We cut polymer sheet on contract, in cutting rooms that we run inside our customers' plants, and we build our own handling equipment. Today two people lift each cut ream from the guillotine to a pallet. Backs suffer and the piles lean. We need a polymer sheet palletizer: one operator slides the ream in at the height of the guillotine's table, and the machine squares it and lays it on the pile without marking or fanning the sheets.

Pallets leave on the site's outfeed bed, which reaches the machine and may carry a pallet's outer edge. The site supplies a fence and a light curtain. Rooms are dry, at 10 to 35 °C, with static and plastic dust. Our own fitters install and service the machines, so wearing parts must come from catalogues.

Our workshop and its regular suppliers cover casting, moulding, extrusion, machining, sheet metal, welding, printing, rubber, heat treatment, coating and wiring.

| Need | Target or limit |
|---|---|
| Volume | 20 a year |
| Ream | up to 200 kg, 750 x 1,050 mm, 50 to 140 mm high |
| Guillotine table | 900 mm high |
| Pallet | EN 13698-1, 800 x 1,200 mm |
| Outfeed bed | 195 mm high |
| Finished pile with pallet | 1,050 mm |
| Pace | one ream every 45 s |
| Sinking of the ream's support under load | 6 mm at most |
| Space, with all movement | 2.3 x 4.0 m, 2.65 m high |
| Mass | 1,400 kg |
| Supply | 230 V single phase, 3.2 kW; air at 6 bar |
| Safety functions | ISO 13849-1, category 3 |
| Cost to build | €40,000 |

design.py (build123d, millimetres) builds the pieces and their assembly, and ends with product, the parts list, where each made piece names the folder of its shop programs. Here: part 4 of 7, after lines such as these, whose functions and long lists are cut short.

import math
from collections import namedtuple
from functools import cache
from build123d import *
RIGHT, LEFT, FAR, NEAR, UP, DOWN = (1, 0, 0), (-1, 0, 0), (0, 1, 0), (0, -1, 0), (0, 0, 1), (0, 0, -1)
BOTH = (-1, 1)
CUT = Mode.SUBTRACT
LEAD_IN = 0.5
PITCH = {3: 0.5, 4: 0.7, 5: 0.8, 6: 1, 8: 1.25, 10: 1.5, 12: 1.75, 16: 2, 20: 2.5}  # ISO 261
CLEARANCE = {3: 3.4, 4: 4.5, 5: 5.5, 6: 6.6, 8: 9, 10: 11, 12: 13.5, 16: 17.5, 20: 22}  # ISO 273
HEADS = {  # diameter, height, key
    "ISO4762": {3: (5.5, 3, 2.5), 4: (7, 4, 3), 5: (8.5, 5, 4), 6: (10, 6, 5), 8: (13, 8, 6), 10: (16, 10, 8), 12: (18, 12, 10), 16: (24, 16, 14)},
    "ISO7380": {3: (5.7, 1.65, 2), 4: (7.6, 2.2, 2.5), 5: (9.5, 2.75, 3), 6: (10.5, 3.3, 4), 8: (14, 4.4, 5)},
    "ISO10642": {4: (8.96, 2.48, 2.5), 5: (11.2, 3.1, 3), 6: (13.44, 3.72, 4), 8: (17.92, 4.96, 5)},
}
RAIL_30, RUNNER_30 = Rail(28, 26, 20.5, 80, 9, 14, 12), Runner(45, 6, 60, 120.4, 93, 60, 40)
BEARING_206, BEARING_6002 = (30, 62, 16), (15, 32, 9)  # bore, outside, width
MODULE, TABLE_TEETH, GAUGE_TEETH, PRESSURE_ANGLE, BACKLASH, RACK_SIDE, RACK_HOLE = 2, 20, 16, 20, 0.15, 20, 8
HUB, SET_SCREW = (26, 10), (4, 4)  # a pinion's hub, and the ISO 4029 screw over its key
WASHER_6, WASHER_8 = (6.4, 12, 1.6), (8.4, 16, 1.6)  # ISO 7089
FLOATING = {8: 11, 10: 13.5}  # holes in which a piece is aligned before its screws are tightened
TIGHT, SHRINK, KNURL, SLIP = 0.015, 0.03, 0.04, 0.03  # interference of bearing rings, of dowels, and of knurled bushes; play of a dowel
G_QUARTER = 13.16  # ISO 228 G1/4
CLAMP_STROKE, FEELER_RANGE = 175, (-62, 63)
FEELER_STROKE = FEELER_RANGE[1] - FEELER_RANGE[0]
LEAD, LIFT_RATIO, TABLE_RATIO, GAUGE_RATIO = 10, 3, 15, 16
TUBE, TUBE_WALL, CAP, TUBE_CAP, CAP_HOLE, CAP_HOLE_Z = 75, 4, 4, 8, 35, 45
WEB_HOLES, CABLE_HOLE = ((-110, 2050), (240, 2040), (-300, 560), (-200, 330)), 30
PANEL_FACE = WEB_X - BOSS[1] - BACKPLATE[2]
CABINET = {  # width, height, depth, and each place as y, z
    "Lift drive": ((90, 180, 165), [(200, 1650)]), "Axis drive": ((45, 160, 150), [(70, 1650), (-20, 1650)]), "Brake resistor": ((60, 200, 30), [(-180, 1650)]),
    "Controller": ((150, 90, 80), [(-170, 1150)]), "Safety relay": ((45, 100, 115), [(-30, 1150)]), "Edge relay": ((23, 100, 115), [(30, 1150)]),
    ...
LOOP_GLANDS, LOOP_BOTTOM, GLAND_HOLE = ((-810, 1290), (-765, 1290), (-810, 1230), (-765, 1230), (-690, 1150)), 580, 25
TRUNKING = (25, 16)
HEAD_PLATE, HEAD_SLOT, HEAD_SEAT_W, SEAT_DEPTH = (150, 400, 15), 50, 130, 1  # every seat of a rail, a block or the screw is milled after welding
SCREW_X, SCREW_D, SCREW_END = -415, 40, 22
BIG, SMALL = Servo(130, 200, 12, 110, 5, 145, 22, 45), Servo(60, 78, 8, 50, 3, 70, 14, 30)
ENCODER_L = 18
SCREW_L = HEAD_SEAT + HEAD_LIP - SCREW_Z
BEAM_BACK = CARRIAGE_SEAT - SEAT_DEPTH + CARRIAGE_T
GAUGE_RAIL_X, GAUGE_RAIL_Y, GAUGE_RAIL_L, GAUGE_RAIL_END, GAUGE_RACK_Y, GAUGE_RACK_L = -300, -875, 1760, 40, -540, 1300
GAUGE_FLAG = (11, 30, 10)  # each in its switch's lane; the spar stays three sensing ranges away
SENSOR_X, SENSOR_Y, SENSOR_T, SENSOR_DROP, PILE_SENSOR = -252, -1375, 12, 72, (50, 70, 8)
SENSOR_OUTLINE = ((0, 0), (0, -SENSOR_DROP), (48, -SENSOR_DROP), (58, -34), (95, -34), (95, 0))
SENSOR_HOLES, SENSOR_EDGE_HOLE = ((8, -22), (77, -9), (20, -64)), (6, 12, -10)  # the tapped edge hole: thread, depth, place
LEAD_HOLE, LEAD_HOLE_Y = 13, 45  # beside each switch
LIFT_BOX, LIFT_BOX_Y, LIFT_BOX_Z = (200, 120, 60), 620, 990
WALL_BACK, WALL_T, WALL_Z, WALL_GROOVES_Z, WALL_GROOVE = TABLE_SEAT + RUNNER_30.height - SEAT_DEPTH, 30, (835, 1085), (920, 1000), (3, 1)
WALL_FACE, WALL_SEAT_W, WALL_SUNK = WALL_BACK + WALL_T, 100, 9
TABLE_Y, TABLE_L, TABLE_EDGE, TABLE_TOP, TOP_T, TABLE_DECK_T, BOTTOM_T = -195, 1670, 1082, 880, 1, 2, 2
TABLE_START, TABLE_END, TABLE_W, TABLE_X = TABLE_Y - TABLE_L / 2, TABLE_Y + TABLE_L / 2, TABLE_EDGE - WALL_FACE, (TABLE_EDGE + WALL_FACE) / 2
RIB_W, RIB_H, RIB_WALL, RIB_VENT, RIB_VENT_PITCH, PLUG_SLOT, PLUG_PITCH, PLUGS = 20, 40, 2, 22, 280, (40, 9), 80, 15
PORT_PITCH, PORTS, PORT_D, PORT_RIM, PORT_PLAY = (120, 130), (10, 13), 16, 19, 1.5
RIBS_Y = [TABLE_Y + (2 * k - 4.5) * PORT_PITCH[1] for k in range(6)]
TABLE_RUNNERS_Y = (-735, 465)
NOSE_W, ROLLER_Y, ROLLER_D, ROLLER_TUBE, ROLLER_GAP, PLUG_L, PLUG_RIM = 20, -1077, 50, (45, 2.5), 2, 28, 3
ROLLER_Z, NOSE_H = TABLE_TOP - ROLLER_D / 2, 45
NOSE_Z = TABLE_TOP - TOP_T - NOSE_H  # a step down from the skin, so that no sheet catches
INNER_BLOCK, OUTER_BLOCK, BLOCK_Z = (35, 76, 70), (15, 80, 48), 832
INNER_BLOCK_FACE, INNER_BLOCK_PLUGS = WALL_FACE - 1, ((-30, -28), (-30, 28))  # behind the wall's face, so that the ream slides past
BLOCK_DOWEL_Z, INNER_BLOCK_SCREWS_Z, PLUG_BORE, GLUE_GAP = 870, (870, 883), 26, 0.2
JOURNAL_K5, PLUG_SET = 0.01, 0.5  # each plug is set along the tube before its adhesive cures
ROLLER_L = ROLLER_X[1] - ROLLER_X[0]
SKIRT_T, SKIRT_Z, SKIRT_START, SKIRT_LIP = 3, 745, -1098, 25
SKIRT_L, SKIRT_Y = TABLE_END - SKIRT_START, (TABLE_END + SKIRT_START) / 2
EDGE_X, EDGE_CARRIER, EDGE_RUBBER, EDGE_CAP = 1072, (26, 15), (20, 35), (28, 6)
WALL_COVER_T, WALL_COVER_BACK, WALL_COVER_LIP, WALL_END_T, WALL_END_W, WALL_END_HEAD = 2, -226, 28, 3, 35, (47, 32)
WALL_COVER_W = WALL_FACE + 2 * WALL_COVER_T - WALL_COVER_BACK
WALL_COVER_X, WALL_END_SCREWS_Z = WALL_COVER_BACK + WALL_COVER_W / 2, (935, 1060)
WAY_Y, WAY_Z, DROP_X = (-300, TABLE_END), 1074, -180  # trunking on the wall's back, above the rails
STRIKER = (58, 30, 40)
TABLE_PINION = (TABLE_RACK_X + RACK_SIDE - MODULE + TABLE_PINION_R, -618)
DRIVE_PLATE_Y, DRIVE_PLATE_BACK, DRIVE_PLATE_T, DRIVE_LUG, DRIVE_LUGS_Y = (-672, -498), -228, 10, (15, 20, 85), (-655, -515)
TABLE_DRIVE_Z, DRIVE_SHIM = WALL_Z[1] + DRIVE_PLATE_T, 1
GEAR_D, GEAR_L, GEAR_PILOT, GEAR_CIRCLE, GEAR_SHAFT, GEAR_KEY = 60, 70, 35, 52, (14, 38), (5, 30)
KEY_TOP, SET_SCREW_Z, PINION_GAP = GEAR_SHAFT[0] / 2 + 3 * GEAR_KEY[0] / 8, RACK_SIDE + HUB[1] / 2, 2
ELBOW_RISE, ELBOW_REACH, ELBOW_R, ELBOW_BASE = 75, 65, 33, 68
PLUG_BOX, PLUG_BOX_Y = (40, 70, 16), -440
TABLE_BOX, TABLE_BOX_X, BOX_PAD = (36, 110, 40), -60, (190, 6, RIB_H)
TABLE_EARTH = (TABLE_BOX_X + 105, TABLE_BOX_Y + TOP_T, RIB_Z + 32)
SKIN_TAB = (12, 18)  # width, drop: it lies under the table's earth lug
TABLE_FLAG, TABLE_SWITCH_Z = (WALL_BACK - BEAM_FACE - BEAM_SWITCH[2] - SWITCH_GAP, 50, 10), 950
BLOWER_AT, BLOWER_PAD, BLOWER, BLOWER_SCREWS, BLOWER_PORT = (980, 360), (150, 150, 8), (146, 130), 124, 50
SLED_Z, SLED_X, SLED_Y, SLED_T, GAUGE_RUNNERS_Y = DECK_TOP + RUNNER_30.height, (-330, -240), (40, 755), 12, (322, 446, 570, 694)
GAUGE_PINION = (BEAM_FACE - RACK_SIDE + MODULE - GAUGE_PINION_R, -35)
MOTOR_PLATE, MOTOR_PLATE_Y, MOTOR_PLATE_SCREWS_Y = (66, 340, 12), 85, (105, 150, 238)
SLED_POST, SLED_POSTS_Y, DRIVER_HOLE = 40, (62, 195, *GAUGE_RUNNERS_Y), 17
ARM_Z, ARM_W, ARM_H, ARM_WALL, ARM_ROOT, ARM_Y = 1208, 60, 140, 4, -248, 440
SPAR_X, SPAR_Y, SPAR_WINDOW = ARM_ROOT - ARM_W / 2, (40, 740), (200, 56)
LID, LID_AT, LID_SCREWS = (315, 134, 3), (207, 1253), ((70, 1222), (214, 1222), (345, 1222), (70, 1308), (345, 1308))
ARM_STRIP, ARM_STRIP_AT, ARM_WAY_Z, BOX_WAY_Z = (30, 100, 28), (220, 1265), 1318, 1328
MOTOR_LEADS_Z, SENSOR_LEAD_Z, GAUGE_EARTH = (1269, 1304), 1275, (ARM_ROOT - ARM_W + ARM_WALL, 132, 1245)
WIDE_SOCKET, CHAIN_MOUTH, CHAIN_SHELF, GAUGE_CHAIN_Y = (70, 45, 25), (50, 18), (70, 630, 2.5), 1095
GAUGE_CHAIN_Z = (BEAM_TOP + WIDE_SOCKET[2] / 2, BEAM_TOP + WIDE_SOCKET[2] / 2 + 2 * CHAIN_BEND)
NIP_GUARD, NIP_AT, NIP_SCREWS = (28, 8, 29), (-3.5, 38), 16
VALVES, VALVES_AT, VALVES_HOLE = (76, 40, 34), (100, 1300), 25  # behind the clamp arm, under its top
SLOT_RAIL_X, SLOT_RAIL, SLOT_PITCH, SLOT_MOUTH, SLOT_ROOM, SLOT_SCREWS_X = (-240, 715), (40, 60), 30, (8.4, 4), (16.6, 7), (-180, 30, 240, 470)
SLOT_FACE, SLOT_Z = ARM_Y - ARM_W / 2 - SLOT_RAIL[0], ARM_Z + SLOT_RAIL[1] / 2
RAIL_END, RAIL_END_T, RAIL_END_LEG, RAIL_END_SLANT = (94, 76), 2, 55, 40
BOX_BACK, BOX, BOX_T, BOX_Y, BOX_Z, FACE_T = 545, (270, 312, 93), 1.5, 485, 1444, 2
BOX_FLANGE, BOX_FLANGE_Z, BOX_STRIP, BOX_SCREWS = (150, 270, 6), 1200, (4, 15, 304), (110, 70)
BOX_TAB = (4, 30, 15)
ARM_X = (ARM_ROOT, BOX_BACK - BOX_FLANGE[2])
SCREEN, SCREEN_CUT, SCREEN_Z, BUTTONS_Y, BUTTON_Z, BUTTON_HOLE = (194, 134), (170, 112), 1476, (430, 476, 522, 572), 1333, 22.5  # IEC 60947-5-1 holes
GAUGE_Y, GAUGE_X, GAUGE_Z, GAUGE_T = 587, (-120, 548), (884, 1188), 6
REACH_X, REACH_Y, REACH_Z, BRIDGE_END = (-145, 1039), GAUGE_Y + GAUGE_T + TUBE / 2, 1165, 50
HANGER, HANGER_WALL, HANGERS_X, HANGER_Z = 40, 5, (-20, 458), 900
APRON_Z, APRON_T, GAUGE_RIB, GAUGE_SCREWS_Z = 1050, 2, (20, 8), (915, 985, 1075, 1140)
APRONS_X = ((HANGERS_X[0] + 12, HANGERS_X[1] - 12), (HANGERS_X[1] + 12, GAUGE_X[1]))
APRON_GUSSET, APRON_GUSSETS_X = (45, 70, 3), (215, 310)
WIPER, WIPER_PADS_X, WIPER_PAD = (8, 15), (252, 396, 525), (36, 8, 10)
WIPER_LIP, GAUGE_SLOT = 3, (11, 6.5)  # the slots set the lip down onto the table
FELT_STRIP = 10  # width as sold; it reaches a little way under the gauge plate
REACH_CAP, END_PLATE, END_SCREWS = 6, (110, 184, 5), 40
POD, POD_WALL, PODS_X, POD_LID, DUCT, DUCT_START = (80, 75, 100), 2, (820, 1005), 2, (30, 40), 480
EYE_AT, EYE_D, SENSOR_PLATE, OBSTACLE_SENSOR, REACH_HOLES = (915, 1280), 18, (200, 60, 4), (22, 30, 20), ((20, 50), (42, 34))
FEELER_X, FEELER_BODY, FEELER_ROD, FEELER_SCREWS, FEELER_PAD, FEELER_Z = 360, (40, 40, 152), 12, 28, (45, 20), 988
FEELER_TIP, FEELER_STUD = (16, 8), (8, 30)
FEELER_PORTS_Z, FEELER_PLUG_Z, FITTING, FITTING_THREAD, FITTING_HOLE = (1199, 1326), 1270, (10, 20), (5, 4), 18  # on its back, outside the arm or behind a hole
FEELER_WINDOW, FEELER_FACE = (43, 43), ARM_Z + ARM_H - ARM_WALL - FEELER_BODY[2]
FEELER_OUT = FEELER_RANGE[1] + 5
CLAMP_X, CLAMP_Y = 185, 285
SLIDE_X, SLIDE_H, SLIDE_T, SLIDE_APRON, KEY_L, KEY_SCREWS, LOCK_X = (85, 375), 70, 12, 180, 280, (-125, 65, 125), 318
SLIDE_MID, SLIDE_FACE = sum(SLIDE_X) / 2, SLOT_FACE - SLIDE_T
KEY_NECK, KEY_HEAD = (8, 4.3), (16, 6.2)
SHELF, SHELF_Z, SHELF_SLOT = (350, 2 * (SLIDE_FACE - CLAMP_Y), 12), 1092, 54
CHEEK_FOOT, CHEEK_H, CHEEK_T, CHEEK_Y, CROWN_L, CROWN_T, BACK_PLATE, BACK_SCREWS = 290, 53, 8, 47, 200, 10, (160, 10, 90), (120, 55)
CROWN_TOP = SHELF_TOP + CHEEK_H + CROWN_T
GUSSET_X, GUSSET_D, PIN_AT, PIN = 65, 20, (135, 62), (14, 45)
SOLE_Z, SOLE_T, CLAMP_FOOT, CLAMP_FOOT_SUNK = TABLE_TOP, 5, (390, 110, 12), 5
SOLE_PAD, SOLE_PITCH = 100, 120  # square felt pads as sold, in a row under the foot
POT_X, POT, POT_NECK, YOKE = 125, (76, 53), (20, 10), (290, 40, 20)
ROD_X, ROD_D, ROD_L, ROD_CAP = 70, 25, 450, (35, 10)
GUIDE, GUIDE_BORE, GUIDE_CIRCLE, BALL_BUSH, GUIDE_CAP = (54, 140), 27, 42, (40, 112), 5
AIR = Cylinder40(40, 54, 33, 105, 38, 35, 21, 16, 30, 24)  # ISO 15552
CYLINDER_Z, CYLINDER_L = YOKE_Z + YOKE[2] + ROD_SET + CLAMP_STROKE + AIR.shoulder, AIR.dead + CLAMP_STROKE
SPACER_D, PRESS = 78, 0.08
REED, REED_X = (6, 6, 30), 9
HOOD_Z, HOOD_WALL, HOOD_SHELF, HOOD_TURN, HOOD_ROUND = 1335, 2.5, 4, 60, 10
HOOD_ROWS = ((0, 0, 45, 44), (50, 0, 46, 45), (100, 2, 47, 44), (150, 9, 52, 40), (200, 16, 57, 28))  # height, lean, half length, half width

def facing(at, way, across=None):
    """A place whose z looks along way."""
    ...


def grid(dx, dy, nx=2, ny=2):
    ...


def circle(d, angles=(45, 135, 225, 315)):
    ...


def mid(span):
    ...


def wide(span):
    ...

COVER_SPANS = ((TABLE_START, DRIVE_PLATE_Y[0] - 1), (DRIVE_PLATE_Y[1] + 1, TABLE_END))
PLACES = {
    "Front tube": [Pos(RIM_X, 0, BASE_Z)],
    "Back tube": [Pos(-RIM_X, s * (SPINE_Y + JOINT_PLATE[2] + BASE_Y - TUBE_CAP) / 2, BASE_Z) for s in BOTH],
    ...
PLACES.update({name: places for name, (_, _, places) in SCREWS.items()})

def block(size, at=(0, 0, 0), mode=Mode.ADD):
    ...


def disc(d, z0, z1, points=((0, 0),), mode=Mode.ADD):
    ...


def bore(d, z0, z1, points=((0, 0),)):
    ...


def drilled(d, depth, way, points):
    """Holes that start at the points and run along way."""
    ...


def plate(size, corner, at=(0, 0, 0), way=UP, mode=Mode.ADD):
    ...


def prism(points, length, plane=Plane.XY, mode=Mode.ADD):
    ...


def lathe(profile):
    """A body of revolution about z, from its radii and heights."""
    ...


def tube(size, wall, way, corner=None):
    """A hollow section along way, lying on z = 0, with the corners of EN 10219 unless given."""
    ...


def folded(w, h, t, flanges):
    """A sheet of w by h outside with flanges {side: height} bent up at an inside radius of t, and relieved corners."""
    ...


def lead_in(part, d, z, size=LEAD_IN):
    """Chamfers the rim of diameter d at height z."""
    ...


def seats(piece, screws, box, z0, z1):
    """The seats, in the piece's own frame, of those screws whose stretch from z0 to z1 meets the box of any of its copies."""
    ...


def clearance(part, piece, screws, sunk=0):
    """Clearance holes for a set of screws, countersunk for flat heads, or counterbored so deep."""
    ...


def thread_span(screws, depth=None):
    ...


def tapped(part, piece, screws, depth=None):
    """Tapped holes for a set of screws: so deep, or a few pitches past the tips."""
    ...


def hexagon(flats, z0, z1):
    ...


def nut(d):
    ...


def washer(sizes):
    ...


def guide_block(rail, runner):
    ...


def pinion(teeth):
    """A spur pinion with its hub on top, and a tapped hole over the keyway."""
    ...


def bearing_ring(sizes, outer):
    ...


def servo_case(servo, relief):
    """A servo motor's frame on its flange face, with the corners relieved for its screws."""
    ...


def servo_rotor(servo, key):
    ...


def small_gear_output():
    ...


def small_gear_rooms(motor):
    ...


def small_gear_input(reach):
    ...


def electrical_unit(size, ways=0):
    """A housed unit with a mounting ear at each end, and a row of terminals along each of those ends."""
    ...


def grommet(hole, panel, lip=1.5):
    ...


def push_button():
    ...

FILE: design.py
@cache
def make_chain_shelf():
    with BuildPart() as part:
        plate(CHAIN_SHELF, 3)
    return part.part


@cache
def make_sensor_bracket():
    with BuildPart() as part:
        with BuildSketch() as outline:
            Polygon(*SENSOR_OUTLINE, align=None)
            fillet([v for v in outline.vertices() if v.X > 0 > v.Y], 6)
        extrude(amount=SENSOR_T)
        bore(CLEARANCE[4], 0, SENSOR_T, SENSOR_HOLES)
        drilled(*SENSOR_EDGE_HOLE[:2], RIGHT, [(0, SENSOR_EDGE_HOLE[2], SENSOR_T / 2)])
        clearance(part, "Sensor bracket", "Sensor bracket screw")
        tapped(part, "Sensor bracket", "Pile sensor screw")
    return part.part


@cache
def make_pile_sensor():
    with BuildPart() as part:
        plate(PILE_SENSOR, 3)
        drilled(6, 1, LEFT, [(PILE_SENSOR[0] / 2, 20, PILE_SENSOR[2] / 2)])  # looks under the table at the pile's corner
        clearance(part, "Pile sensor", "Pile sensor screw")
    return part.part


@cache
def make_lift_junction_box():
    with BuildPart() as part:
        electrical_unit(LIFT_BOX)
    return part.part


# ---- Table

@cache
def make_table_block():
    with BuildPart() as part:
        guide_block(RAIL_30, RUNNER_30)
        tapped(part, "Table block", "Table block screw", 12)
    return part.part


@cache
def make_wall():
    with BuildPart() as part:
        block((TABLE_L, wide(WALL_Z), WALL_T))
        for z in WALL_GROOVES_Z:
            block((TABLE_L, *WALL_GROOVE), (0, z - mid(WALL_Z), WALL_T - WALL_GROOVE[1]), CUT)
        for y in TABLE_RUNNERS_Y:  # milled seats for the blocks
            block((WALL_SEAT_W, wide(WALL_Z), SEAT_DEPTH), (y - TABLE_Y, 0, 0), CUT)
        clearance(part, "Wall", "Table block screw", sunk=WALL_SUNK)
        clearance(part, "Wall", "Drive lug screw", sunk=WALL_SUNK)
        for screws in ("Wall cover screw", "Wall end screw", "Inner block screw"):
            tapped(part, "Wall", screws)
    return part.part


@cache
def make_table_top():
    with BuildPart() as part:
        block((TABLE_W, TABLE_L, TOP_T))
        bore(PORT_RIM + PORT_PLAY, 0, TOP_T, grid(*PORT_PITCH, *PORTS))
        t, out, drop = TOP_T, BOX_PAD[1], SKIN_TAB[1]
        with BuildSketch(Plane((TABLE_EARTH[0] - TABLE_X, TABLE_L / 2, 0), x_dir=FAR, z_dir=RIGHT)) as section:  # the earth tab, folded over the box pad
            with BuildLine():
                Polyline((out - t, t), (-t, t), (-t, 0), (out - t, 0))
                RadiusArc((out - t, 0), (out, -t), t)
                Polyline((out, -t), (out, -drop), (out + t, -drop), (out + t, -t))
                RadiusArc((out + t, -t), (out - t, t), -2 * t)
            make_face()
        extrude(section.sketch, SKIN_TAB[0] / 2, both=True)
        clearance(part, "Table top", "Table earth screw")
    return part.part


@cache
def make_table_deck():
    with BuildPart() as part:
        block((TABLE_W, TABLE_L, TABLE_DECK_T))
        bore(PORT_D, 0, TABLE_DECK_T, grid(*PORT_PITCH, *PORTS))
    return part.part


@cache
def make_air_valve():
    with BuildPart() as part:
        r, rim = (PORT_D + KNURL) / 2, PORT_RIM / 2
        lathe([(0, 0.8), (2, 0.4), (4, -1), (4.5, 0), (rim, 0), (rim, -TOP_T), (r, -TOP_T), (r, -17), (r - 1, -18), (0, -18)])  # the ball, which sinks under a ream or the felt, is drawn with its bush
    return part.part


@cache
def make_table_rib():
    with BuildPart() as part:
        tube((TABLE_W - RIB_W, RIB_W, RIB_H), RIB_WALL, RIGHT)
        drilled(RIB_VENT, RIB_W, FAR, [(x, -RIB_W / 2, RIB_H / 2) for x, _ in grid(RIB_VENT_PITCH, 0, 4, 1)])  # the air passes from bay to bay
    return part.part


@cache
def make_table_end_rim():
    with BuildPart() as part:
        tube((TABLE_W - RIB_W, RIB_W, RIB_H), RIB_WALL, RIGHT)
    return part.part


@cache
def make_table_edge_rim():
    with BuildPart() as part:
        tube((RIB_W, TABLE_L, RIB_H), RIB_WALL, FAR)
    return part.part


@cache
def make_table_bottom():
    with BuildPart() as part:
        block((TABLE_W, TABLE_L, BOTTOM_T))
        with BuildSketch():  # slots for the plug welds to the ribs, each pulled with 150 N at 70 mbar
            with Locations(*[(0, y - TABLE_Y) for y in RIBS_Y]), GridLocations(PLUG_PITCH, 0, PLUGS, 1):
                SlotOverall(*PLUG_SLOT)
        extrude(amount=BOTTOM_T, mode=CUT)
        bore(BLOWER_PORT, 0, BOTTOM_T, [(BLOWER_AT[0] - TABLE_X, BLOWER_AT[1] - TABLE_Y)])
    return part.part


@cache
def make_blower_pad():
    with BuildPart() as part:
        plate(BLOWER_PAD, 8)
        bore(BLOWER_PORT, 0, BLOWER_PAD[2])
        tapped(part, "Blower pad", "Blower screw")
    return part.part


@cache
def make_blower():
    with BuildPart() as part:
        plate((*BLOWER_PAD[:2], 6), 8)
        disc(BLOWER[0], 6, 60)
        disc(BLOWER[0] - 30, 60, BLOWER[1])
        bore(BLOWER_PORT, 0, 30)
        bore(9, BLOWER[1] - 10, BLOWER[1], circle(80, range(0, 360, 30)))
        clearance(part, "Blower", "Blower screw")
    return part.part


@cache
def make_nose_bar():
    with BuildPart() as part:
        block((ROLLER_L + 2 * ROLLER_GAP, NOSE_W, NOSE_H))
        drilled(5 - SHRINK, 14, LEFT, [(ROLLER_L / 2 + ROLLER_GAP, 0, BLOCK_DOWEL_Z - NOSE_Z)])
        tapped(part, "Nose bar", "Outer block screw")
    return part.part


@cache
def make_skirt():
    with BuildPart() as part:
        high, notch = TABLE_TOP - SKIRT_Z, ROLLER_D + 2
        folded(SKIRT_L, high, SKIRT_T, {NEAR: SKIRT_LIP, RIGHT: SKIRT_LIP})
        block((2 * (TABLE_START - SKIRT_START + LEAD_IN), 2 * notch, SKIRT_LIP), (SKIRT_L / 2, high / 2, 0), CUT)
        tapped(part, "Skirt", "Edge screw")
    return part.part


@cache
def make_edge_carrier():
    with BuildPart() as part:
        block((EDGE_CARRIER[0], SKIRT_L, EDGE_CARRIER[1]))
        block((18, SKIRT_L, 9), (0, 0, 3), CUT)
        block((10, SKIRT_L, 3), (0, 0, 12), CUT)
        clearance(part, "Edge carrier", "Edge screw")
    return part.part


@cache
def make_safety_edge():
    with BuildPart() as part:
        tube((EDGE_RUBBER[0], SKIRT_L, EDGE_RUBBER[1]), 3, FAR)
        block((10, SKIRT_L, 4), (0, 0, -3))
        block((18, SKIRT_L, 4), (0, 0, -7))  # the rubber foot is squeezed about 0.4 in its carrier and drawn as it sits
    return part.part


@cache
def make_edge_cap():
    with BuildPart() as part:
        block((*EDGE_CAP, EDGE_CARRIER[1]), (0, EDGE_CAP[1] / 2, 0))
        block((18, 12, 5), (0, -6, 3))  # its tongue is glued into the carrier, over the rubber foot
        drilled(4, 2, NEAR, [(0, EDGE_CAP[1], 10)])
    return part.part


@cache
def make_inner_roller_block():
    with BuildPart() as part:
        plate((*INNER_BLOCK[1:], INNER_BLOCK[0]), 3)
        clearance(part, "Inner roller block", "Inner stub screw", sunk=INNER_BLOCK[0] - 6)
        clearance(part, "Inner roller block", "Inner block screw", sunk=INNER_BLOCK[1] - 30)
        with Locations(*[(x, y, INNER_BLOCK[0]) for x, y in INNER_BLOCK_PLUGS]):
            CounterSinkHole(2, HEADS["ISO10642"][4][0] / 2, 13, 90)
    return part.part


@cache
def make_outer_roller_block():
    with BuildPart() as part:
        plate((*OUTER_BLOCK[1:], OUTER_BLOCK[0]), 6)
        bore(5 + SLIP, 0, 9, [((OUTER_BLOCK[1] - NOSE_W) / 2, BLOCK_DOWEL_Z - BLOCK_Z - OUTER_BLOCK[2] / 2)])
        clearance(part, "Outer roller block", "Outer stub screw", sunk=9)
        clearance(part, "Outer roller block", "Outer block screw", sunk=9)
    return part.part


@cache
def make_block_dowel():
    with BuildPart() as part:
        disc(5, 0, 16)
        chamfer(part.edges().filter_by(GeomType.CIRCLE), LEAD_IN)
    return part.part


@cache
def make_roller_stub():
    with BuildPart() as part:
        disc(19, -ROLLER_GAP, 0)
        disc(BEARING_6002[0] + JOURNAL_K5, 0, 14)
        lead_in(part, BEARING_6002[0] + JOURNAL_K5, 14)
        bore(8, -ROLLER_GAP, 14)
    return part.part


@cache
def make_roller_bearing_inner():
    with BuildPart() as part:
        bearing_ring(BEARING_6002, outer=False)
    return part.part


@cache
def make_short_wall_cover():
    with BuildPart() as part:
        folded(WALL_COVER_W, wide(COVER_SPANS[0]), WALL_COVER_T, {RIGHT: WALL_COVER_LIP})
        clearance(part, "Short wall cover", "Wall cover screw")
    return part.part


@cache
def make_long_wall_cover():
    with BuildPart() as part:
        folded(WALL_COVER_W, wide(COVER_SPANS[1]), WALL_COVER_T, {RIGHT: WALL_COVER_LIP})
        plate((20, 50, WALL_COVER_T), 6, (DROP_X - WALL_COVER_X, mid(COVER_SPANS[1]) - PLUG_BOX_Y, 0), mode=CUT)
        clearance(part, "Long wall cover", "Wall cover screw")
        clearance(part, "Long wall cover", "Plug box screw")
        clearance(part, "Long wall cover", "Cover earth screw")
    return part.part


@cache
def make_wall_end_plate():
    with BuildPart() as part:
        with BuildSketch():
            Rectangle(WALL_END_W, WALL_Z[1] - BLOCK_Z - INNER_BLOCK[2] - 1, align=Align.MAX)
            Rectangle(*WALL_END_HEAD, align=Align.MAX)
        extrude(amount=WALL_END_T)
        clearance(part, "Wall end plate", "Wall end screw")
    return part.part


@cache
def make_wall_trunking():
    with BuildPart() as part:
        tube((TRUNKING[0], wide(WAY_Y), TRUNKING[1]), 1, FAR)
    return part.part


@cache
def make_striker():
    with BuildPart() as part:
        block(STRIKER)  # meets the buffers, which take the loaded table's 38 J unbraked
    return part.part


@cache
def make_drive_plate():
    with BuildPart() as part:
        plate((WALL_FACE - DRIVE_PLATE_BACK, wide(DRIVE_PLATE_Y), DRIVE_PLATE_T), 4,
            ((WALL_FACE + DRIVE_PLATE_BACK) / 2 - TABLE_PINION[0], mid(DRIVE_PLATE_Y) - TABLE_PINION[1], -DRIVE_PLATE_T))
        bore(GEAR_PILOT, -DRIVE_PLATE_T, 0)
        clearance(part, "Drive plate", "Table reducer screw")
    return part.part


@cache
def make_drive_lug():
    with BuildPart() as part:
        block(DRIVE_LUG)
        tapped(part, "Drive lug", "Drive lug screw", DRIVE_LUG[0])
    return part.part


@cache
def make_drive_shim():
    with BuildPart() as part:
        block((DRIVE_SHIM, *DRIVE_LUG[1:]))  # picked from 0.3 to 2 thick to set the pinion's backlash
        clearance(part, "Drive shim", "Drive lug screw")
    return part.part


@cache
def make_table_reducer():
    with BuildPart() as part:
        motor = facing((0, ELBOW_REACH, ELBOW_RISE), FAR)
        knee = ELBOW_RISE - ELBOW_R
        with BuildSketch(Plane.XY.offset(knee)):
            Circle(GEAR_D / 2)
        revolve(axis=Axis((0, ELBOW_R, knee), LEFT), revolution_arc=90)
        disc(ELBOW_BASE - 2, 0, knee / 2)
        disc(ELBOW_BASE, knee / 2, knee)
        with Locations(motor):
            disc(GEAR_D + 3, ELBOW_R - ELBOW_REACH, -12)
        plate((SMALL.side, SMALL.side, 12), SMALL.side / 8, motor.position, NEAR)
        small_gear_rooms(motor)
        bore(GEAR_SHAFT[0] + 0.1, 0, ELBOW_RISE + 4)
        drilled(12.1, ELBOW_REACH, NEAR, [motor.position])
        tapped(part, "Table reducer", "Table reducer screw")
        tapped(part, "Table reducer", "Table motor screw", 12)
    return part.part


@cache
def make_table_motor():
    with BuildPart() as part:
        servo_case(SMALL, 11)
        block((22, 8, 16), (0, SMALL.side / 2 + 4, 44))  # power socket
        plate((34, 54, 2), 2, (SMALL.side / 2, 0, 48), RIGHT)  # side cover
        clearance(part, "Table motor", "Table motor screw")
    return part.part


@cache
def make_table_encoder():
    with BuildPart() as part:
        with BuildSketch():
            RegularPolygon(SMALL.side / 2 - 1, 8, major_radius=False, rotation=22.5)
        extrude(amount=ENCODER_L)
        block((18, 8, 14), (0, SMALL.side / 2 + 2, 2))
    return part.part


@cache
def make_plug_box():
    with BuildPart() as part:
        electrical_unit(PLUG_BOX)
    return part.part


@cache
def make_plug_box_nut():
    with BuildPart() as part:
        nut(4)
    return part.part


@cache
def make_cover_earth_nut():
    with BuildPart() as part:
        nut(4)
    return part.part


@cache
def make_table_box_pad():
    with BuildPart() as part:
        block(BOX_PAD)
        tapped(part, "Table box pad", "Table box screw")
        tapped(part, "Table box pad", "Table earth screw")
    return part.part


@cache
def make_table_flag():
    with BuildPart() as part:
        block(TABLE_FLAG)
    return part.part


@cache
def make_table_junction_box():
    with BuildPart() as part:
        electrical_unit(TABLE_BOX)
    return part.part


@cache
def make_table_reducer_output():
    with BuildPart() as part:
        small_gear_output()
        disc(GEAR_SHAFT[0], 27, ELBOW_RISE + 3)
    return part.part


@cache
def make_table_pinion():
    with BuildPart() as part:
        pinion(TABLE_TEETH)
    return part.part


@cache
def make_pinion_set_screw():
    with BuildPart() as part:
        disc(SET_SCREW[0], 0, SET_SCREW[1])
        lead_in(part, SET_SCREW[0], 0)
        with BuildSketch(Plane.XY.offset(SET_SCREW[1])):
            RegularPolygon(1, 6, major_radius=False)
        extrude(amount=-1.5, mode=CUT)
    return part.part


@cache
def make_table_reducer_input():
    with BuildPart() as part:
        small_gear_input(ELBOW_REACH - GEAR_SHAFT[0] / 2 - 1)
    return part.part


@cache
def make_table_motor_rotor():
    with BuildPart() as part:
        servo_rotor(SMALL, 5)
    return part.part


@cache
def make_roller_tube():
    with BuildPart() as part:
        disc(ROLLER_TUBE[0], 0, ROLLER_L - 2 * (PLUG_RIM + PLUG_SET))
        bore(ROLLER_TUBE[0] - 2 * ROLLER_TUBE[1], 0, ROLLER_L)
    return part.part


@cache
def make_roller_sleeve():
    with BuildPart() as part:
        disc(ROLLER_D, 0, ROLLER_L)
        bore(ROLLER_TUBE[0] + GLUE_GAP, 0, ROLLER_L)
    return part.part


@cache
def make_roller_plug():
    with BuildPart() as part:
        spigot = ROLLER_TUBE[0] - 2 * ROLLER_TUBE[1] - GLUE_GAP
        disc(ROLLER_TUBE[0] - 1, 0, PLUG_RIM)
        disc(spigot, 0, PLUG_L)
        bore(PLUG_BORE, 0, PLUG_L)
        bore(BEARING_6002[1] - TIGHT, 0, BEARING_6002[2])  # N7
        lead_in(part, BEARING_6002[1] - TIGHT, 0)
        lead_in(part, spigot, PLUG_L, 1)
    return part.part


@cache
def make_roller_bearing_outer():
    with BuildPart() as part:
        bearing_ring(BEARING_6002, outer=True)
    return part.part


# ---- Gauge arm

@cache
def make_gauge_block():
    with BuildPart() as part:
        guide_block(RAIL_30, RUNNER_30)  # four share the arms' 440 N m of roll, an eighth of their static rating each
        tapped(part, "Gauge block", "Gauge block screw", 12)
    return part.part


@cache
def make_sled():
    with BuildPart() as part:
        block((wide(SLED_X), wide(SLED_Y), SLED_T))
        clearance(part, "Sled", "Gauge block screw")
        bore(FLOATING[8], 0, SLED_T, [(GAUGE_PINION[0] - mid(SLED_X), y - mid(SLED_Y)) for y in MOTOR_PLATE_SCREWS_Y])  # the motor plate is shifted to set the backlash
    return part.part


@cache
def make_motor_plate():
    with BuildPart() as part:
        plate(MOTOR_PLATE, 4, (0, MOTOR_PLATE_Y - GAUGE_PINION[1], -MOTOR_PLATE[2]))
        bore(GEAR_PILOT, -MOTOR_PLATE[2], 0)
        clearance(part, "Motor plate", "Gauge reducer screw")
        clearance(part, "Motor plate", "Nip guard screw")
        tapped(part, "Motor plate", "Motor plate screw")
    return part.part


@cache
def make_motor_plate_washer():
    with BuildPart() as part:
        washer(WASHER_8)
    return part.part


@cache
def make_sled_post():
    with BuildPart() as part:
        tube((SLED_POST, SLED_POST, ARM_Z - SLED_Z - SLED_T), 3, UP)
    return part.part


@cache
def make_spar():
    with BuildPart() as part:
        tube((ARM_W, wide(SPAR_Y), ARM_H), ARM_WALL, FAR)
        plate((*SPAR_WINDOW, ARM_WALL), 8, (ARM_W / 2, ARM_STRIP_AT[0] - mid(SPAR_Y), ARM_STRIP_AT[1] - ARM_Z), LEFT, CUT)
        drilled(CABLE_HOLE, ARM_WALL, LEFT, [(ARM_W / 2, ARM_Y - mid(SPAR_Y), ARM_WAY_Z - ARM_Z)])
        bore(DRIVER_HOLE, 0, ARM_H, [(GAUGE_RAIL_X + RUNNER_30.across / 2 - SPAR_X, y + s * RUNNER_30.along / 2 - mid(SPAR_Y)) for y in GAUGE_RUNNERS_Y for s in BOTH])
        bore(DRIVER_HOLE, 0, ARM_H, [(GAUGE_PINION[0] - SPAR_X, y - mid(SPAR_Y)) for y in MOTOR_PLATE_SCREWS_Y])
        for screws in ("Spar lid screw", "Arm strip screw", "Gauge earth screw"):
            tapped(part, "Spar", screws)
    return part.part


@cache
def make_spar_front_cap():
    with BuildPart() as part:
        plate((ARM_W, ARM_H, CAP), 2 * ARM_WALL)
        bore(LEAD_HOLE, 0, CAP, [(GAUGE_PINION[0] - SPAR_X, z - ARM_Z - ARM_H / 2) for z in MOTOR_LEADS_Z])
    return part.part


@cache
def make_spar_back_cap():
    with BuildPart() as part:
        plate((ARM_W, ARM_H, CAP), 2 * ARM_WALL)
        plate((*CHAIN_MOUTH, CAP), 2.5, (0, GAUGE_CHAIN_Z[1] - ARM_Z - ARM_H / 2, 0), mode=CUT)  # the energy chain's mouth
        bore(LEAD_HOLE, 0, CAP, [(0, SENSOR_LEAD_Z - ARM_Z - ARM_H / 2)])
    return part.part


@cache
def make_gauge_chain_socket():
    with BuildPart() as part:
        tube(WIDE_SOCKET, 2, FAR)
    return part.part


@cache
def make_lead_grommet():
    with BuildPart() as part:
        grommet(LEAD_HOLE, CAP)
    return part.part


@cache
def make_gauge_flag():
    with BuildPart() as part:
        block(GAUGE_FLAG)
    return part.part


@cache
def make_nip_guard():
    with BuildPart() as part:
        block(NIP_GUARD)  # leaves 4 to the deck and the rack, so no finger reaches the mesh
        tapped(part, "Nip guard", "Nip guard screw")
    return part.part


@cache
def make_spar_grommet():
    with BuildPart() as part:
        grommet(CABLE_HOLE, ARM_WALL)
    return part.part


@cache
def make_spar_lid():
    with BuildPart() as part:
        plate(LID, 3)
        clearance(part, "Spar lid", "Spar lid screw")
    return part.part


@cache
def make_arm_terminal_strip():
    with BuildPart() as part:
        electrical_unit(ARM_STRIP, 3)
    return part.part


@cache
def make_valve_bank():
    with BuildPart() as part:
        electrical_unit(VALVES)
    return part.part


@cache
def make_gauge_reducer():
    with BuildPart() as part:
        disc(GEAR_D + 2, 0, GEAR_L - 12)
        plate((SMALL.side, SMALL.side, 12), SMALL.side / 8, (0, 0, GEAR_L - 12))
        small_gear_rooms(Pos(0, 0, GEAR_L))
        tapped(part, "Gauge reducer", "Gauge reducer screw")
        tapped(part, "Gauge reducer", "Gauge motor screw", 12)
    return part.part


@cache
def make_clamp_arm():
    with BuildPart() as part:
        tube((wide(ARM_X), ARM_W, ARM_H), ARM_WALL, RIGHT)
        plate((*FEELER_WINDOW, ARM_WALL), 5, (FEELER_X - mid(ARM_X), 0, 0), mode=CUT)  # the feeler's cylinder goes in from below
        drilled(13, ARM_WALL, NEAR, [(x - mid(ARM_X), ARM_W / 2, SLOT_Z - ARM_Z) for x in SLOT_SCREWS_X])  # for the driver
        clearance(part, "Clamp arm", "Slot rail screw")
        for d, x, z in ((VALVES_HOLE, *VALVES_AT), (FITTING_HOLE, FEELER_X, FEELER_PORTS_Z[1]), (CABLE_HOLE, FEELER_X, FEELER_PLUG_Z)):
            drilled(d, ARM_WALL, NEAR, [(x - mid(ARM_X), ARM_W / 2, z - ARM_Z)])
        clearance(part, "Clamp arm", "Feeler screw")
        tapped(part, "Clamp arm", "Valve bank screw")
    return part.part


@cache
def make_box_flange():
    with BuildPart() as part:
        plate(BOX_FLANGE, 4, (0, BOX_FLANGE[1] / 2, 0))
        plate((ARM_W - 14, ARM_H - 6, BOX_FLANGE[2]), 2, (ARM_Y - BOX_Y, ARM_Z + ARM_H / 2 - BOX_FLANGE_Z, 0), mode=CUT)
        tapped(part, "Box flange", "Box screw")
    return part.part


@cache
def make_slot_rail():
    with BuildPart() as part:
        deep, high = SLOT_RAIL
        from_face = (Align.MIN, Align.CENTER)
        with BuildSketch(Plane.YZ):
            RectangleRounded(deep, high, 2, align=from_face)
            with GridLocations(0, SLOT_PITCH, 1, 2):
                Rectangle(SLOT_MOUTH[1], SLOT_MOUTH[0], align=from_face, mode=CUT)
                with Locations((SLOT_MOUTH[1], 0)):
                    Rectangle(SLOT_ROOM[1], SLOT_ROOM[0], align=from_face, mode=CUT)
            with Locations(*[(25.5, s * 16) for s in BOTH]):  # voids
                RectangleRounded(21, 20, 2, mode=CUT)
        extrude(amount=wide(SLOT_RAIL_X))
        for screws in ("Slot rail screw", "Setting stop", "Rail end screw"):
            tapped(part, "Slot rail", screws)
    return part.part


@cache
def make_rail_end_cover():
    with BuildPart() as part:
        folded(*RAIL_END, RAIL_END_T, {RIGHT: RAIL_END_LEG})
        low = -RAIL_END[1] / 2
        prism([(low, RAIL_END_LEG - RAIL_END_SLANT), (low + RAIL_END_SLANT, RAIL_END_LEG), (low, RAIL_END_LEG)], RAIL_END[0], Plane.YZ, CUT)
        clearance(part, "Rail end cover", "Rail end screw")
    return part.part


@cache
def make_operator_box():
    with BuildPart() as part:
        folded(BOX[0], BOX[1], BOX_T, dict.fromkeys((NEAR, FAR, LEFT, RIGHT), BOX[2]))
        bore(CABLE_HOLE, 0, BOX_T, [(ARM_Y - BOX_Y, BOX_WAY_Z - BOX_Z)])
        clearance(part, "Operator box", "Box screw")
    return part.part


@cache
def make_box_grommet():
    with BuildPart() as part:
        grommet(CABLE_HOLE, BOX_T)
    return part.part


@cache
def make_box_strip():
    with BuildPart() as part:
        block(BOX_STRIP)
        tapped(part, "Box strip", "Panel screw")
    return part.part


@cache
def make_box_tab():
    with BuildPart() as part:
        block(BOX_TAB)
        tapped(part, "Box tab", "Panel screw")
    return part.part

@cache
def make_operator_panel():
    with BuildPart() as part:
        plate((BOX[0], BOX[1], FACE_T), 3)
        block((*SCREEN_CUT, FACE_T), (0, SCREEN_Z - BOX_Z, 0), CUT)
        bore(BUTTON_HOLE, 0, FACE_T, [(y - BOX_Y, BUTTON_Z - BOX_Z) for y in BUTTONS_Y])
        clearance(part, "Operator panel", "Panel screw")
        clearance(part, "Operator panel", "Screen screw")
    return part.part


@cache
def make_touch_screen():
    with BuildPart() as part:
        plate((*SCREEN, 9), 4)
        block((SCREEN[0] - 38, SCREEN[1] - 38, 1), (0, 0, 8), CUT)
        block((SCREEN_CUT[0] - 1, SCREEN_CUT[1] - 1, 34), (0, 0, -34))
        tapped(part, "Touch screen", "Screen screw")
    return part.part


@cache
def make_stop_button():
    with BuildPart() as part:
        push_button()
    return part.part


@cache
def make_emergency_stop():
    with BuildPart() as part:
        lathe([(0, 38), (10, 37), (16, 34), (18, 30), (18, 24), (13, 22), (13, 14), (11, 14), (11, -45), (0, -45)])
    return part.part


@cache
def make_emergency_stop_collar():
    with BuildPart() as part:
        lathe([(11.2, 0), (19, 0), (19, 8), (16, 14), (11.2, 14)])
    return part.part


@cache
def make_button_nut():
    with BuildPart() as part:
        disc(30, 0, 8)
        bore(22, 0, 8)
    return part.part


@cache
def make_arm_bridge():
    with BuildPart() as part:
        tube((BRIDGE_END - ARM_ROOT, TUBE, TUBE), TUBE_WALL, RIGHT)  # the table's motor passes under it
    return part.part


@cache
def make_gauge_arm():
    with BuildPart() as part:
        tube((wide(REACH_X), TUBE, TUBE), TUBE_WALL, RIGHT)
        drilled(22, TUBE_WALL, FAR, [(wide(REACH_X) / 2 - x, -TUBE / 2, z) for x, z in REACH_HOLES])
    return part.part


@cache
def make_gauge_arm_cap():
    with BuildPart() as part:
        plate((TUBE, TUBE, REACH_CAP), 2 * TUBE_WALL)
        tapped(part, "Gauge arm cap", "End plate screw")
    return part.part


@cache
def make_gauge_hanger():
    with BuildPart() as part:
        tube((HANGER, HANGER, REACH_Z - HANGER_Z), HANGER_WALL, UP)
        tapped(part, "Gauge hanger", "Gauge screw")
    return part.part


@cache
def make_gauge_plate():
    with BuildPart() as part:
        plate((wide(GAUGE_X), wide(GAUGE_Z), GAUGE_T), 3)
        with BuildSketch():
            with Locations(*[(x - mid(GAUGE_X), z - mid(GAUGE_Z)) for x in HANGERS_X for z in GAUGE_SCREWS_Z]):
                SlotOverall(*GAUGE_SLOT, rotation=90)
        extrude(amount=GAUGE_T, mode=CUT)
        tapped(part, "Gauge plate", "Apron screw", GAUGE_T)
        tapped(part, "Gauge plate", "Wiper screw", GAUGE_T)
    return part.part


@cache
def make_wide_apron():
    with BuildPart() as part:
        plate((wide(APRONS_X[0]), GAUGE_Z[1] - APRON_Z, APRON_T), 2)
        clearance(part, "Wide apron", "Apron screw")
    return part.part


@cache
def make_narrow_apron():
    with BuildPart() as part:
        plate((wide(APRONS_X[1]), GAUGE_Z[1] - APRON_Z, APRON_T), 2)
        clearance(part, "Narrow apron", "Apron screw")
    return part.part


@cache
def make_apron_gusset():
    with BuildPart() as part:
        deep, high, thick = APRON_GUSSET
        prism([(0, 0), (-deep, 0), (-deep, -4), (-4, -high), (0, -high)], thick)
    return part.part


@cache
def make_gauge_rib():
    with BuildPart() as part:
        block((*GAUGE_RIB, GAUGE_Z[1] - HANGER_Z))
        clearance(part, "Gauge rib", "Gauge screw")
    return part.part


@cache
def make_wiper_strip():
    with BuildPart() as part:
        block((wide(GAUGE_X), *WIPER))
        clearance(part, "Wiper strip", "Wiper screw")
    return part.part


@cache
def make_wiper_lip():
    with BuildPart() as part:
        block((wide(GAUGE_X), FELT_STRIP, WIPER_LIP))  # no sheet slips under the gauge
    return part.part


@cache
def make_wiper_pad():
    with BuildPart() as part:
        block(WIPER_PAD)
    return part.part


@cache
def make_end_plate():
    with BuildPart() as part:
        plate(END_PLATE, 3)
        clearance(part, "End plate", "End plate screw")
    return part.part


@cache
def make_sensor_guard():
    with BuildPart() as part:
        tube(POD, POD_WALL, UP)
    return part.part


@cache
def make_sensor_guard_lid():
    with BuildPart() as part:
        plate((*POD[:2], POD_LID), 2 * POD_WALL)
    return part.part


@cache
def make_guard_rail():
    with BuildPart() as part:
        tube((REACH_X[1] + REACH_CAP - DUCT_START, *DUCT), POD_WALL, RIGHT)
    return part.part


@cache
def make_sensor_plate():
    with BuildPart() as part:
        block(SENSOR_PLATE)
        bore(EYE_D + 1, 0, SENSOR_PLATE[2], [(EYE_AT[0] - mid(PODS_X), EYE_AT[1] - REACH_Z - TUBE - SENSOR_PLATE[1] / 2)])
        tapped(part, "Sensor plate", "Obstacle sensor screw")
    return part.part


@cache
def make_obstacle_sensor():
    with BuildPart() as part:
        electrical_unit(OBSTACLE_SENSOR)
        disc(EYE_D, -18, 0)
    return part.part


@cache
def make_feeler_cylinder():
    with BuildPart() as part:
        plate(FEELER_BODY, 4)  # inside the arm
        bore(FEELER_ROD + 0.1, 0, 20)
        bore(25, 11.9, FEELER_STROKE + 22.1)
        drilled(FITTING_THREAD[0], FITTING_THREAD[1] + 2, NEAR, [(0, FEELER_BODY[1] / 2, z - FEELER_FACE) for z in FEELER_PORTS_Z])
        tapped(part, "Feeler cylinder", "Feeler screw")
    return part.part


@cache
def make_feeler_piston():
    with BuildPart() as part:
        piston = 12 - FEELER_RANGE[0]
        disc(24.9, piston, piston + 10)
        disc(FEELER_ROD, -FEELER_OUT, piston)
        disc(8, -FEELER_OUT - 14, -FEELER_OUT)
    return part.part


@cache
def make_feeler_rod():
    with BuildPart() as part:
        length = FEELER_FACE - FEELER_OUT - FEELER_Z - FEELER_PAD[1]
        disc(FEELER_ROD + 2, 0, length)
        bore(8, length - 19, length)
        bore(FEELER_STUD[0], 0, FEELER_STUD[1] - FEELER_PAD[1] + 5)
    return part.part


@cache
def make_feeler_collar():
    with BuildPart() as part:
        disc(FEELER_PAD[0], 0, FEELER_PAD[1])
        bore(CLEARANCE[FEELER_STUD[0]], 0, FEELER_PAD[1])
    return part.part


@cache
def make_feeler_tip():
    with BuildPart() as part:
        disc(FEELER_TIP[0], -FEELER_TIP[1], 0)  # its flat face presses the sheets with 2.6 MPa
        fillet(part.faces().sort_by(Axis.Z)[0].edges(), 2)
        disc(FEELER_STUD[0], 0, FEELER_STUD[1])
    return part.part


@cache
def make_feeler_fitting():
    with BuildPart() as part:
        disc(FITTING_THREAD[0], -FITTING_THREAD[1], 0)  # screwed in from behind once the cylinder is in the arm
        hexagon(FITTING[0], 0, FITTING[1])
        bore(2, -FITTING_THREAD[1], FITTING[1])
        bore(4, 6, FITTING[1])
    return part.part


@cache
def make_gauge_reducer_output():
    with BuildPart() as part:
        small_gear_output()
        bore(12.4, 18, 27)
    return part.part


@cache
def make_gauge_pinion():
    with BuildPart() as part:
        pinion(GAUGE_TEETH)
    return part.part


@cache
def make_gauge_reducer_input():
    with BuildPart() as part:
        small_gear_input(GEAR_L - 19)
    return part.part


# ---- Clamp

@cache
def make_slide_plate():
    with BuildPart() as part:
        with BuildSketch() as outline:
            Rectangle(wide(SLIDE_X), SLIDE_H)
            with Locations((CLAMP_X - SLIDE_MID, 0)):
                Rectangle(SLIDE_APRON, SLOT_Z - SHELF_Z, align=(Align.CENTER, Align.MAX))
            fillet(outline.vertices(), 4)
        extrude(amount=SLIDE_T)
        bore(10, 0, SLIDE_T, [(LOCK_X - SLIDE_MID, 0)])
        clearance(part, "Slide plate", "Slide key screw")
        clearance(part, "Slide plate", "Back plate screw")
    return part.part


@cache
def make_slide_key():
    with BuildPart() as part:
        block((KEY_L, *KEY_NECK))  # keys and plate are coated with PTFE: unlocked, the head slides with about 65 N
        block((KEY_L, *KEY_HEAD), (0, 0, KEY_NECK[1]))
        tapped(part, "Slide key", "Slide key screw")
    return part.part


@cache
def make_lock_screw():
    with BuildPart() as part:
        lathe([(0, 0), (4.5, 0), (5, 0.5), (5, 20), (8, 20), (8, 32), (11, 34), (11, 63), (9, 65), (0, 65)])
    return part.part


@cache
def make_clamp_shelf():
    with BuildPart() as part:
        with BuildSketch():
            RectangleRounded(*SHELF[:2], 8)
            Rectangle(2 * POT_X, SHELF_SLOT, mode=CUT)  # the yoke and its posts rise through the shelf
            with GridLocations(2 * POT_X, 0, 2, 1):
                Circle(POT[0] / 2 + 3, mode=CUT)
        extrude(amount=SHELF[2])
        clearance(part, "Clamp shelf", "Shelf pin screw")
    return part.part


@cache
def make_clamp_cheek():
    with BuildPart() as part:
        prism([(-CHEEK_FOOT / 2, 0), (CHEEK_FOOT / 2, 0), (CHEEK_FOOT / 2, 5), (CROWN_L / 2, CHEEK_H), (-CROWN_L / 2, CHEEK_H), (-CHEEK_FOOT / 2, 5)], CHEEK_T)
    return part.part


@cache
def make_clamp_gusset():
    with BuildPart() as part:
        prism([(-GUSSET_D, 0), (0, 0), (0, CHEEK_H), (-4, CHEEK_H), (-GUSSET_D, 4)], CHEEK_T)
    return part.part


@cache
def make_clamp_crown():
    with BuildPart() as part:
        span = (-CHEEK_Y - CHEEK_T / 2, SHELF[1] / 2 - BACK_PLATE[1])
        plate((CROWN_L, wide(span), CROWN_T), 4, (0, mid(span), 0))
        bore(AIR.collar + 1, 0, CROWN_T)
        bore(GUIDE_BORE, 0, CROWN_T, grid(2 * ROD_X, 0, 2, 1))
        clearance(part, "Clamp crown", "Cylinder screw")
        clearance(part, "Clamp crown", "Guide screw")
    return part.part


@cache
def make_clamp_back_plate():
    with BuildPart() as part:
        block(BACK_PLATE)
        tapped(part, "Clamp back plate", "Back plate screw")
    return part.part


@cache
def make_shelf_pin():
    with BuildPart() as part:
        disc(PIN[0], 0, PIN[1])
        tapped(part, "Shelf pin", "Shelf pin screw")
    return part.part


@cache
def make_cylinder_spacer():
    with BuildPart() as part:
        high = CYLINDER_Z - CROWN_TOP
        disc(SPACER_D, 0, high)
        bore(AIR.collar + 0.1, 0, high)
        lead_in(part, AIR.collar + 0.1, high)
        lead_in(part, SPACER_D, high, 1)
        clearance(part, "Cylinder spacer", "Cylinder screw")
    return part.part


@cache
def make_clamp_cylinder():
    with BuildPart() as part:
        plate((AIR.side - 3, AIR.side - 3, CYLINDER_L), 12)
        for z in (0, CYLINDER_L - AIR.cap):
            plate((AIR.side, AIR.side, AIR.cap), 5, (0, 0, z))
            drilled(G_QUARTER, 6, NEAR, [(0, AIR.side / 2, z + AIR.cap / 2)])
        for z in (AIR.cap + 4, AIR.cap + 4 + CLAMP_STROKE):
            block(REED, (REED_X, AIR.side / 2, z))  # reed switches
        disc(AIR.collar, -AIR.collar_l, 0)
        bore(AIR.bore, AIR.cap, CYLINDER_L - AIR.cap)
        bore(AIR.rod + 0.1, -AIR.collar_l, AIR.cap)
        tapped(part, "Clamp cylinder", "Cylinder screw", 16)
        tapped(part, "Clamp cylinder", "Hood screw", 16)
    return part.part


@cache
def make_cylinder_hood():
    with BuildPart() as part:
        for wall, mode in ((0, Mode.ADD), (HOOD_WALL, CUT)):
            for z, lean, long, across in HOOD_ROWS:
                with BuildSketch(Plane.XY.offset(min(z, HOOD_ROWS[-1][0] - 3 * wall))), Locations((lean, 0)):
                    Ellipse(long - wall * (1 + z / HOOD_ROWS[-1][0]), across - wall)
            loft(mode=mode)
            if mode == Mode.ADD:
                fillet(part.faces().sort_by(Axis.Z)[-1].edges(), HOOD_ROUND)
        seat = CYLINDER_Z + CYLINDER_L - HOOD_Z
        posts = circle(AIR.screws * math.sqrt(2), (45 - HOOD_TURN, 225 - HOOD_TURN))
        disc(18, seat, HOOD_ROWS[-1][0] - 2 * HOOD_WALL, posts)  # two posts stand on the cylinder's end
        with Locations(Rot(0, 0, -HOOD_TURN)):
            drilled(16, 80, FAR, [(0, 0, seat - AIR.cap / 2)])  # for the air tube
        bore(WASHER_6[1] + 1, seat + HOOD_SHELF, HOOD_ROWS[-1][0], posts)
        clearance(part, "Cylinder hood", "Hood screw")
    return part.part


@cache
def make_hood_washer():
    with BuildPart() as part:
        disc(WASHER_6[1], 0, WASHER_6[2])
        bore(WASHER_6[0], 0, WASHER_6[2])
    return part.part


@cache
def make_guide_tube():
    with BuildPart() as part:
        disc(GUIDE[0], 0, GUIDE[1])
        bore(GUIDE_BORE, 0, GUIDE[1])
        bore(BALL_BUSH[0], GUIDE[1] - GUIDE_CAP - BALL_BUSH[1], GUIDE[1])  # H7
        lead_in(part, BALL_BUSH[0], GUIDE[1])
        tapped(part, "Guide tube", "Guide screw")
    return part.part


@cache
def make_ball_bush():
    with BuildPart() as part:
        disc(BALL_BUSH[0] - 0.01, 0, BALL_BUSH[1])  # a push fit, shut in by the cap
        bore(ROD_D + 0.04, 0, BALL_BUSH[1])
    return part.part


@cache
def make_guide_cap():
    with BuildPart() as part:
        disc(GUIDE[0], 0, GUIDE_CAP)
        disc(BALL_BUSH[0] + PRESS, -GUIDE_CAP, 0)
        bore(GUIDE_BORE, -GUIDE_CAP, GUIDE_CAP)
        lead_in(part, BALL_BUSH[0] + PRESS, -GUIDE_CAP)
    return part.part


@cache
def make_clamp_piston():
    with BuildPart() as part:
        piston = CLAMP_STROKE + AIR.shoulder + AIR.cap + 0.1
        disc(12, -AIR.thread, 0)
        disc(AIR.rod, 0, piston)
        disc(AIR.bore - 0.2, piston, piston + AIR.dead - 2 * AIR.cap - 0.2)
    return part.part


@cache
def make_rod_end_nut():
    with BuildPart() as part:
        nut(12)
    return part.part


@cache
def make_yoke():
    with BuildPart() as part:
        block(YOKE)
        bore(12, 0, YOKE[2])  # M12 x 1.25, ISO 15552 rod end
        bore(GUIDE_BORE, 0, YOKE[2], grid(2 * ROD_X, 0, 2, 1))
        clearance(part, "Yoke", "Yoke screw")
    return part.part


@cache
def make_foot_post():
    with BuildPart() as part:
        disc(POT[0], 0, POT[1])
        lead_in(part, *POT, 1)
        disc(POT_NECK[0], POT[1], POT[1] + POT_NECK[1])
        tapped(part, "Foot post", "Yoke screw")
        tapped(part, "Foot post", "Clamp foot screw")
    return part.part


@cache
def make_clamp_foot():
    with BuildPart() as part:
        plate(CLAMP_FOOT, 40)
        clearance(part, "Clamp foot", "Clamp foot screw", sunk=CLAMP_FOOT_SUNK)  # the rods float in these holes, and are tightened in their bushes with the foot raised
    return part.part


@cache
def make_clamp_sole():
    with BuildPart() as part:
        plate((SOLE_PAD, SOLE_PAD, SOLE_T), 2)
    return part.part


@cache
def make_guide_rod():
    with BuildPart() as part:
        disc(ROD_D, 0, ROD_L)  # its ends are ground square
        tapped(part, "Guide rod", "Clamp foot screw")
        tapped(part, "Guide rod", "Rod cap screw")
    return part.part


@cache
def make_rod_cap():
    with BuildPart() as part:
        disc(ROD_CAP[0], 0, ROD_CAP[1])
        clearance(part, "Rod cap", "Rod cap screw")
    return part.part


# ---- The product

def made(folder, material, finish):
    return {"folder": folder, "material": material, "finish": finish}


def bought(name, material, finish, grams, threads=(), **more):
    return {"bought": name, "material": material, "finish": finish, "grams": grams, **({"threads": list(threads)} if threads else {}), **more}


def thread(d, start, end, male=True, pitch=None):
    """A thread between two points, or between two heights on z."""
    start, end = ([0, 0, p] if isinstance(p, (int, float)) else [round(v, 3) for v in p] for p in (start, end))
    return {"male": male, "d": d, "pitch": pitch or PITCH[d], "from": start, "to": end}


def taps(shape, piece, screws, depth=None):
    """The tapped holes of a bought unit for a set of screws."""
    d, *span = thread_span(screws, depth)
    return [thread(d, *[(seat * Pos(0, 0, z)).position for z in span], False) for seat in seats(piece, screws, shape.bounding_box(), *span)]


def every(*names):
    """All copies of these pieces; a name with its number stands for itself."""
    return [copy for name in names for copy in ([f"{name}-{k + 1}" for k in range(len(PLACES[name]))] if name in PLACES else [name])]


LIFT_MOTOR = "AC servo motor 130 frame, 230 V 2 kW, 9.55 N m, 2000 rpm, with 24 V spring brake 16 N m and absolute encoder"
SERVO = "AC servo motor 60 frame, 230 V 400 W, 1.27 N m, 3000 rpm, with absolute encoder"
LIFT_GEAR = f"planetary gearbox 90 frame, {LIFT_RATIO}:1"
TABLE_GEARBOX = f"right-angle planetary gearbox 60 frame, {TABLE_RATIO}:1"
GAUGE_GEARBOX = f"planetary gearbox 60 frame, {GAUGE_RATIO}:1"
BALL_SCREW = f"ball screw and nut {SCREW_D} x {LEAD} with safety nut, thread {SCREW_L} long, 52.9 kN"
CLAMP_UNIT = f"ISO air cylinder {AIR.bore} x {CLAMP_STROKE}, magnetic piston and two reed contacts, 754 N at 6 bar"
FEELER_UNIT = f"compact air cylinder 25 x {FEELER_STROKE}, magnetic piston and position transmitter, 295 N at 6 bar"
EARTH_LUG = "earth ring terminal M4, 4 mm2, with toothed ring"
BIG_BUFFER = "rubber stop buffer 40 x 30, 50 J, M8 stud"
HUB_THREAD = [thread(SET_SCREW[0], (KEY_TOP, 0, SET_SCREW_Z), (HUB[0] / 2, 0, SET_SCREW_Z), False)]
BUTTON_THREAD = [thread(22, -14, 0, True, 1)]
DARK_SCREWS = ("Table rail screw", "Gauge rail screw", "Rack screw", "Post foot screw", "Nut housing screw", "End stop screw", "Feeler screw", "Joint screw",
    "Upper cap screw", "Cheek screw", "Outer post screw")


def cable(d, finish, *way, bend=None):
    """A cable along straight runs with rounded corners. A word among the points names the body that holds those after it, and a number their radius."""
    body, bend, points = "ground", bend or 4 * d, []
    for item in way:
        if isinstance(item, str):
            body = item
        elif isinstance(item, int):
            bend = item
        else:
            points.append((body, Vector(item), bend))
    runs = [b[1] - a[1] for a, b in zip(points, points[1:])]
    through = [(*points[0][:2], runs[0])]
    for (body, corner, radius), before, after in zip(points[1:], runs, runs[1:]):
        back = radius * math.tan(math.radians(before.get_angle(after)) / 2)
        through += [(body, corner - before.normalized() * back, before), (body, corner + after.normalized() * back, after)]
    through.append((*points[-1][:2], runs[-1]))
    apart = [now for last, now in zip([None, *through], through) if not last or (now[1] - last[1]).length > 0.5]
    return {"d": d, "finish": finish, "through": [[body, [round(v, 1) for v in at], [round(v, 3) for v in run.normalized()]] for body, at, run in apart]}


def terminal(unit, end, across=0, out=25, copy=0):
    """A point on the upper (1) or lower (-1) end of a unit in the cabinet."""
    (_, high, _), places = CABINET[unit]
    return PANEL_FACE - out, places[copy][0] + across, places[copy][1] + end * high / 2


def plug(unit, up, out, across=0, copy=0):
    """A socket on the front of an amplifier, and the point so far before it where its cable turns."""
    (_, _, deep), places = CABINET[unit]
    return [(PANEL_FACE - deep - x, places[copy][0] + across, places[copy][1] + up) for x in (0, out)]


def link(d, a, b, level):
    """A cabinet wire from terminal to terminal, which crosses over at this height."""
    return cable(d, "grey plastic", a, (*a[:2], level), (*b[:2], level), b)


def hanging_loop(k):
    """From the k-th gland of the far side, in a loop that allows the whole lift, to the junction box on the beam."""
    (x, z), y, box_x = LOOP_GLANDS[k], LIFT_BOX_Y + 85 - 34 * k, BEAM_BACK - LIFT_BOX[2] / 2
    return (x, y, z), (x, y, LOOP_BOTTOM), "lift", (box_x, y, LOOP_BOTTOM), (box_x, y, LIFT_BOX_Z - LIFT_BOX[1] / 2)


def axis_feed(k, d):
    """From the front of an axis amplifier, down behind the door and out through the k-th gland."""
    socket, turn = plug("Axis drive", -45 + 80 * (k % 2), 40 + 14 * (k % 2), copy=k // 2)
    x, z = LOOP_GLANDS[k]
    return cable(d, RUBBER, 32, socket, turn, (*turn[:2], z), (x, 270, z), 70, *hanging_loop(k))
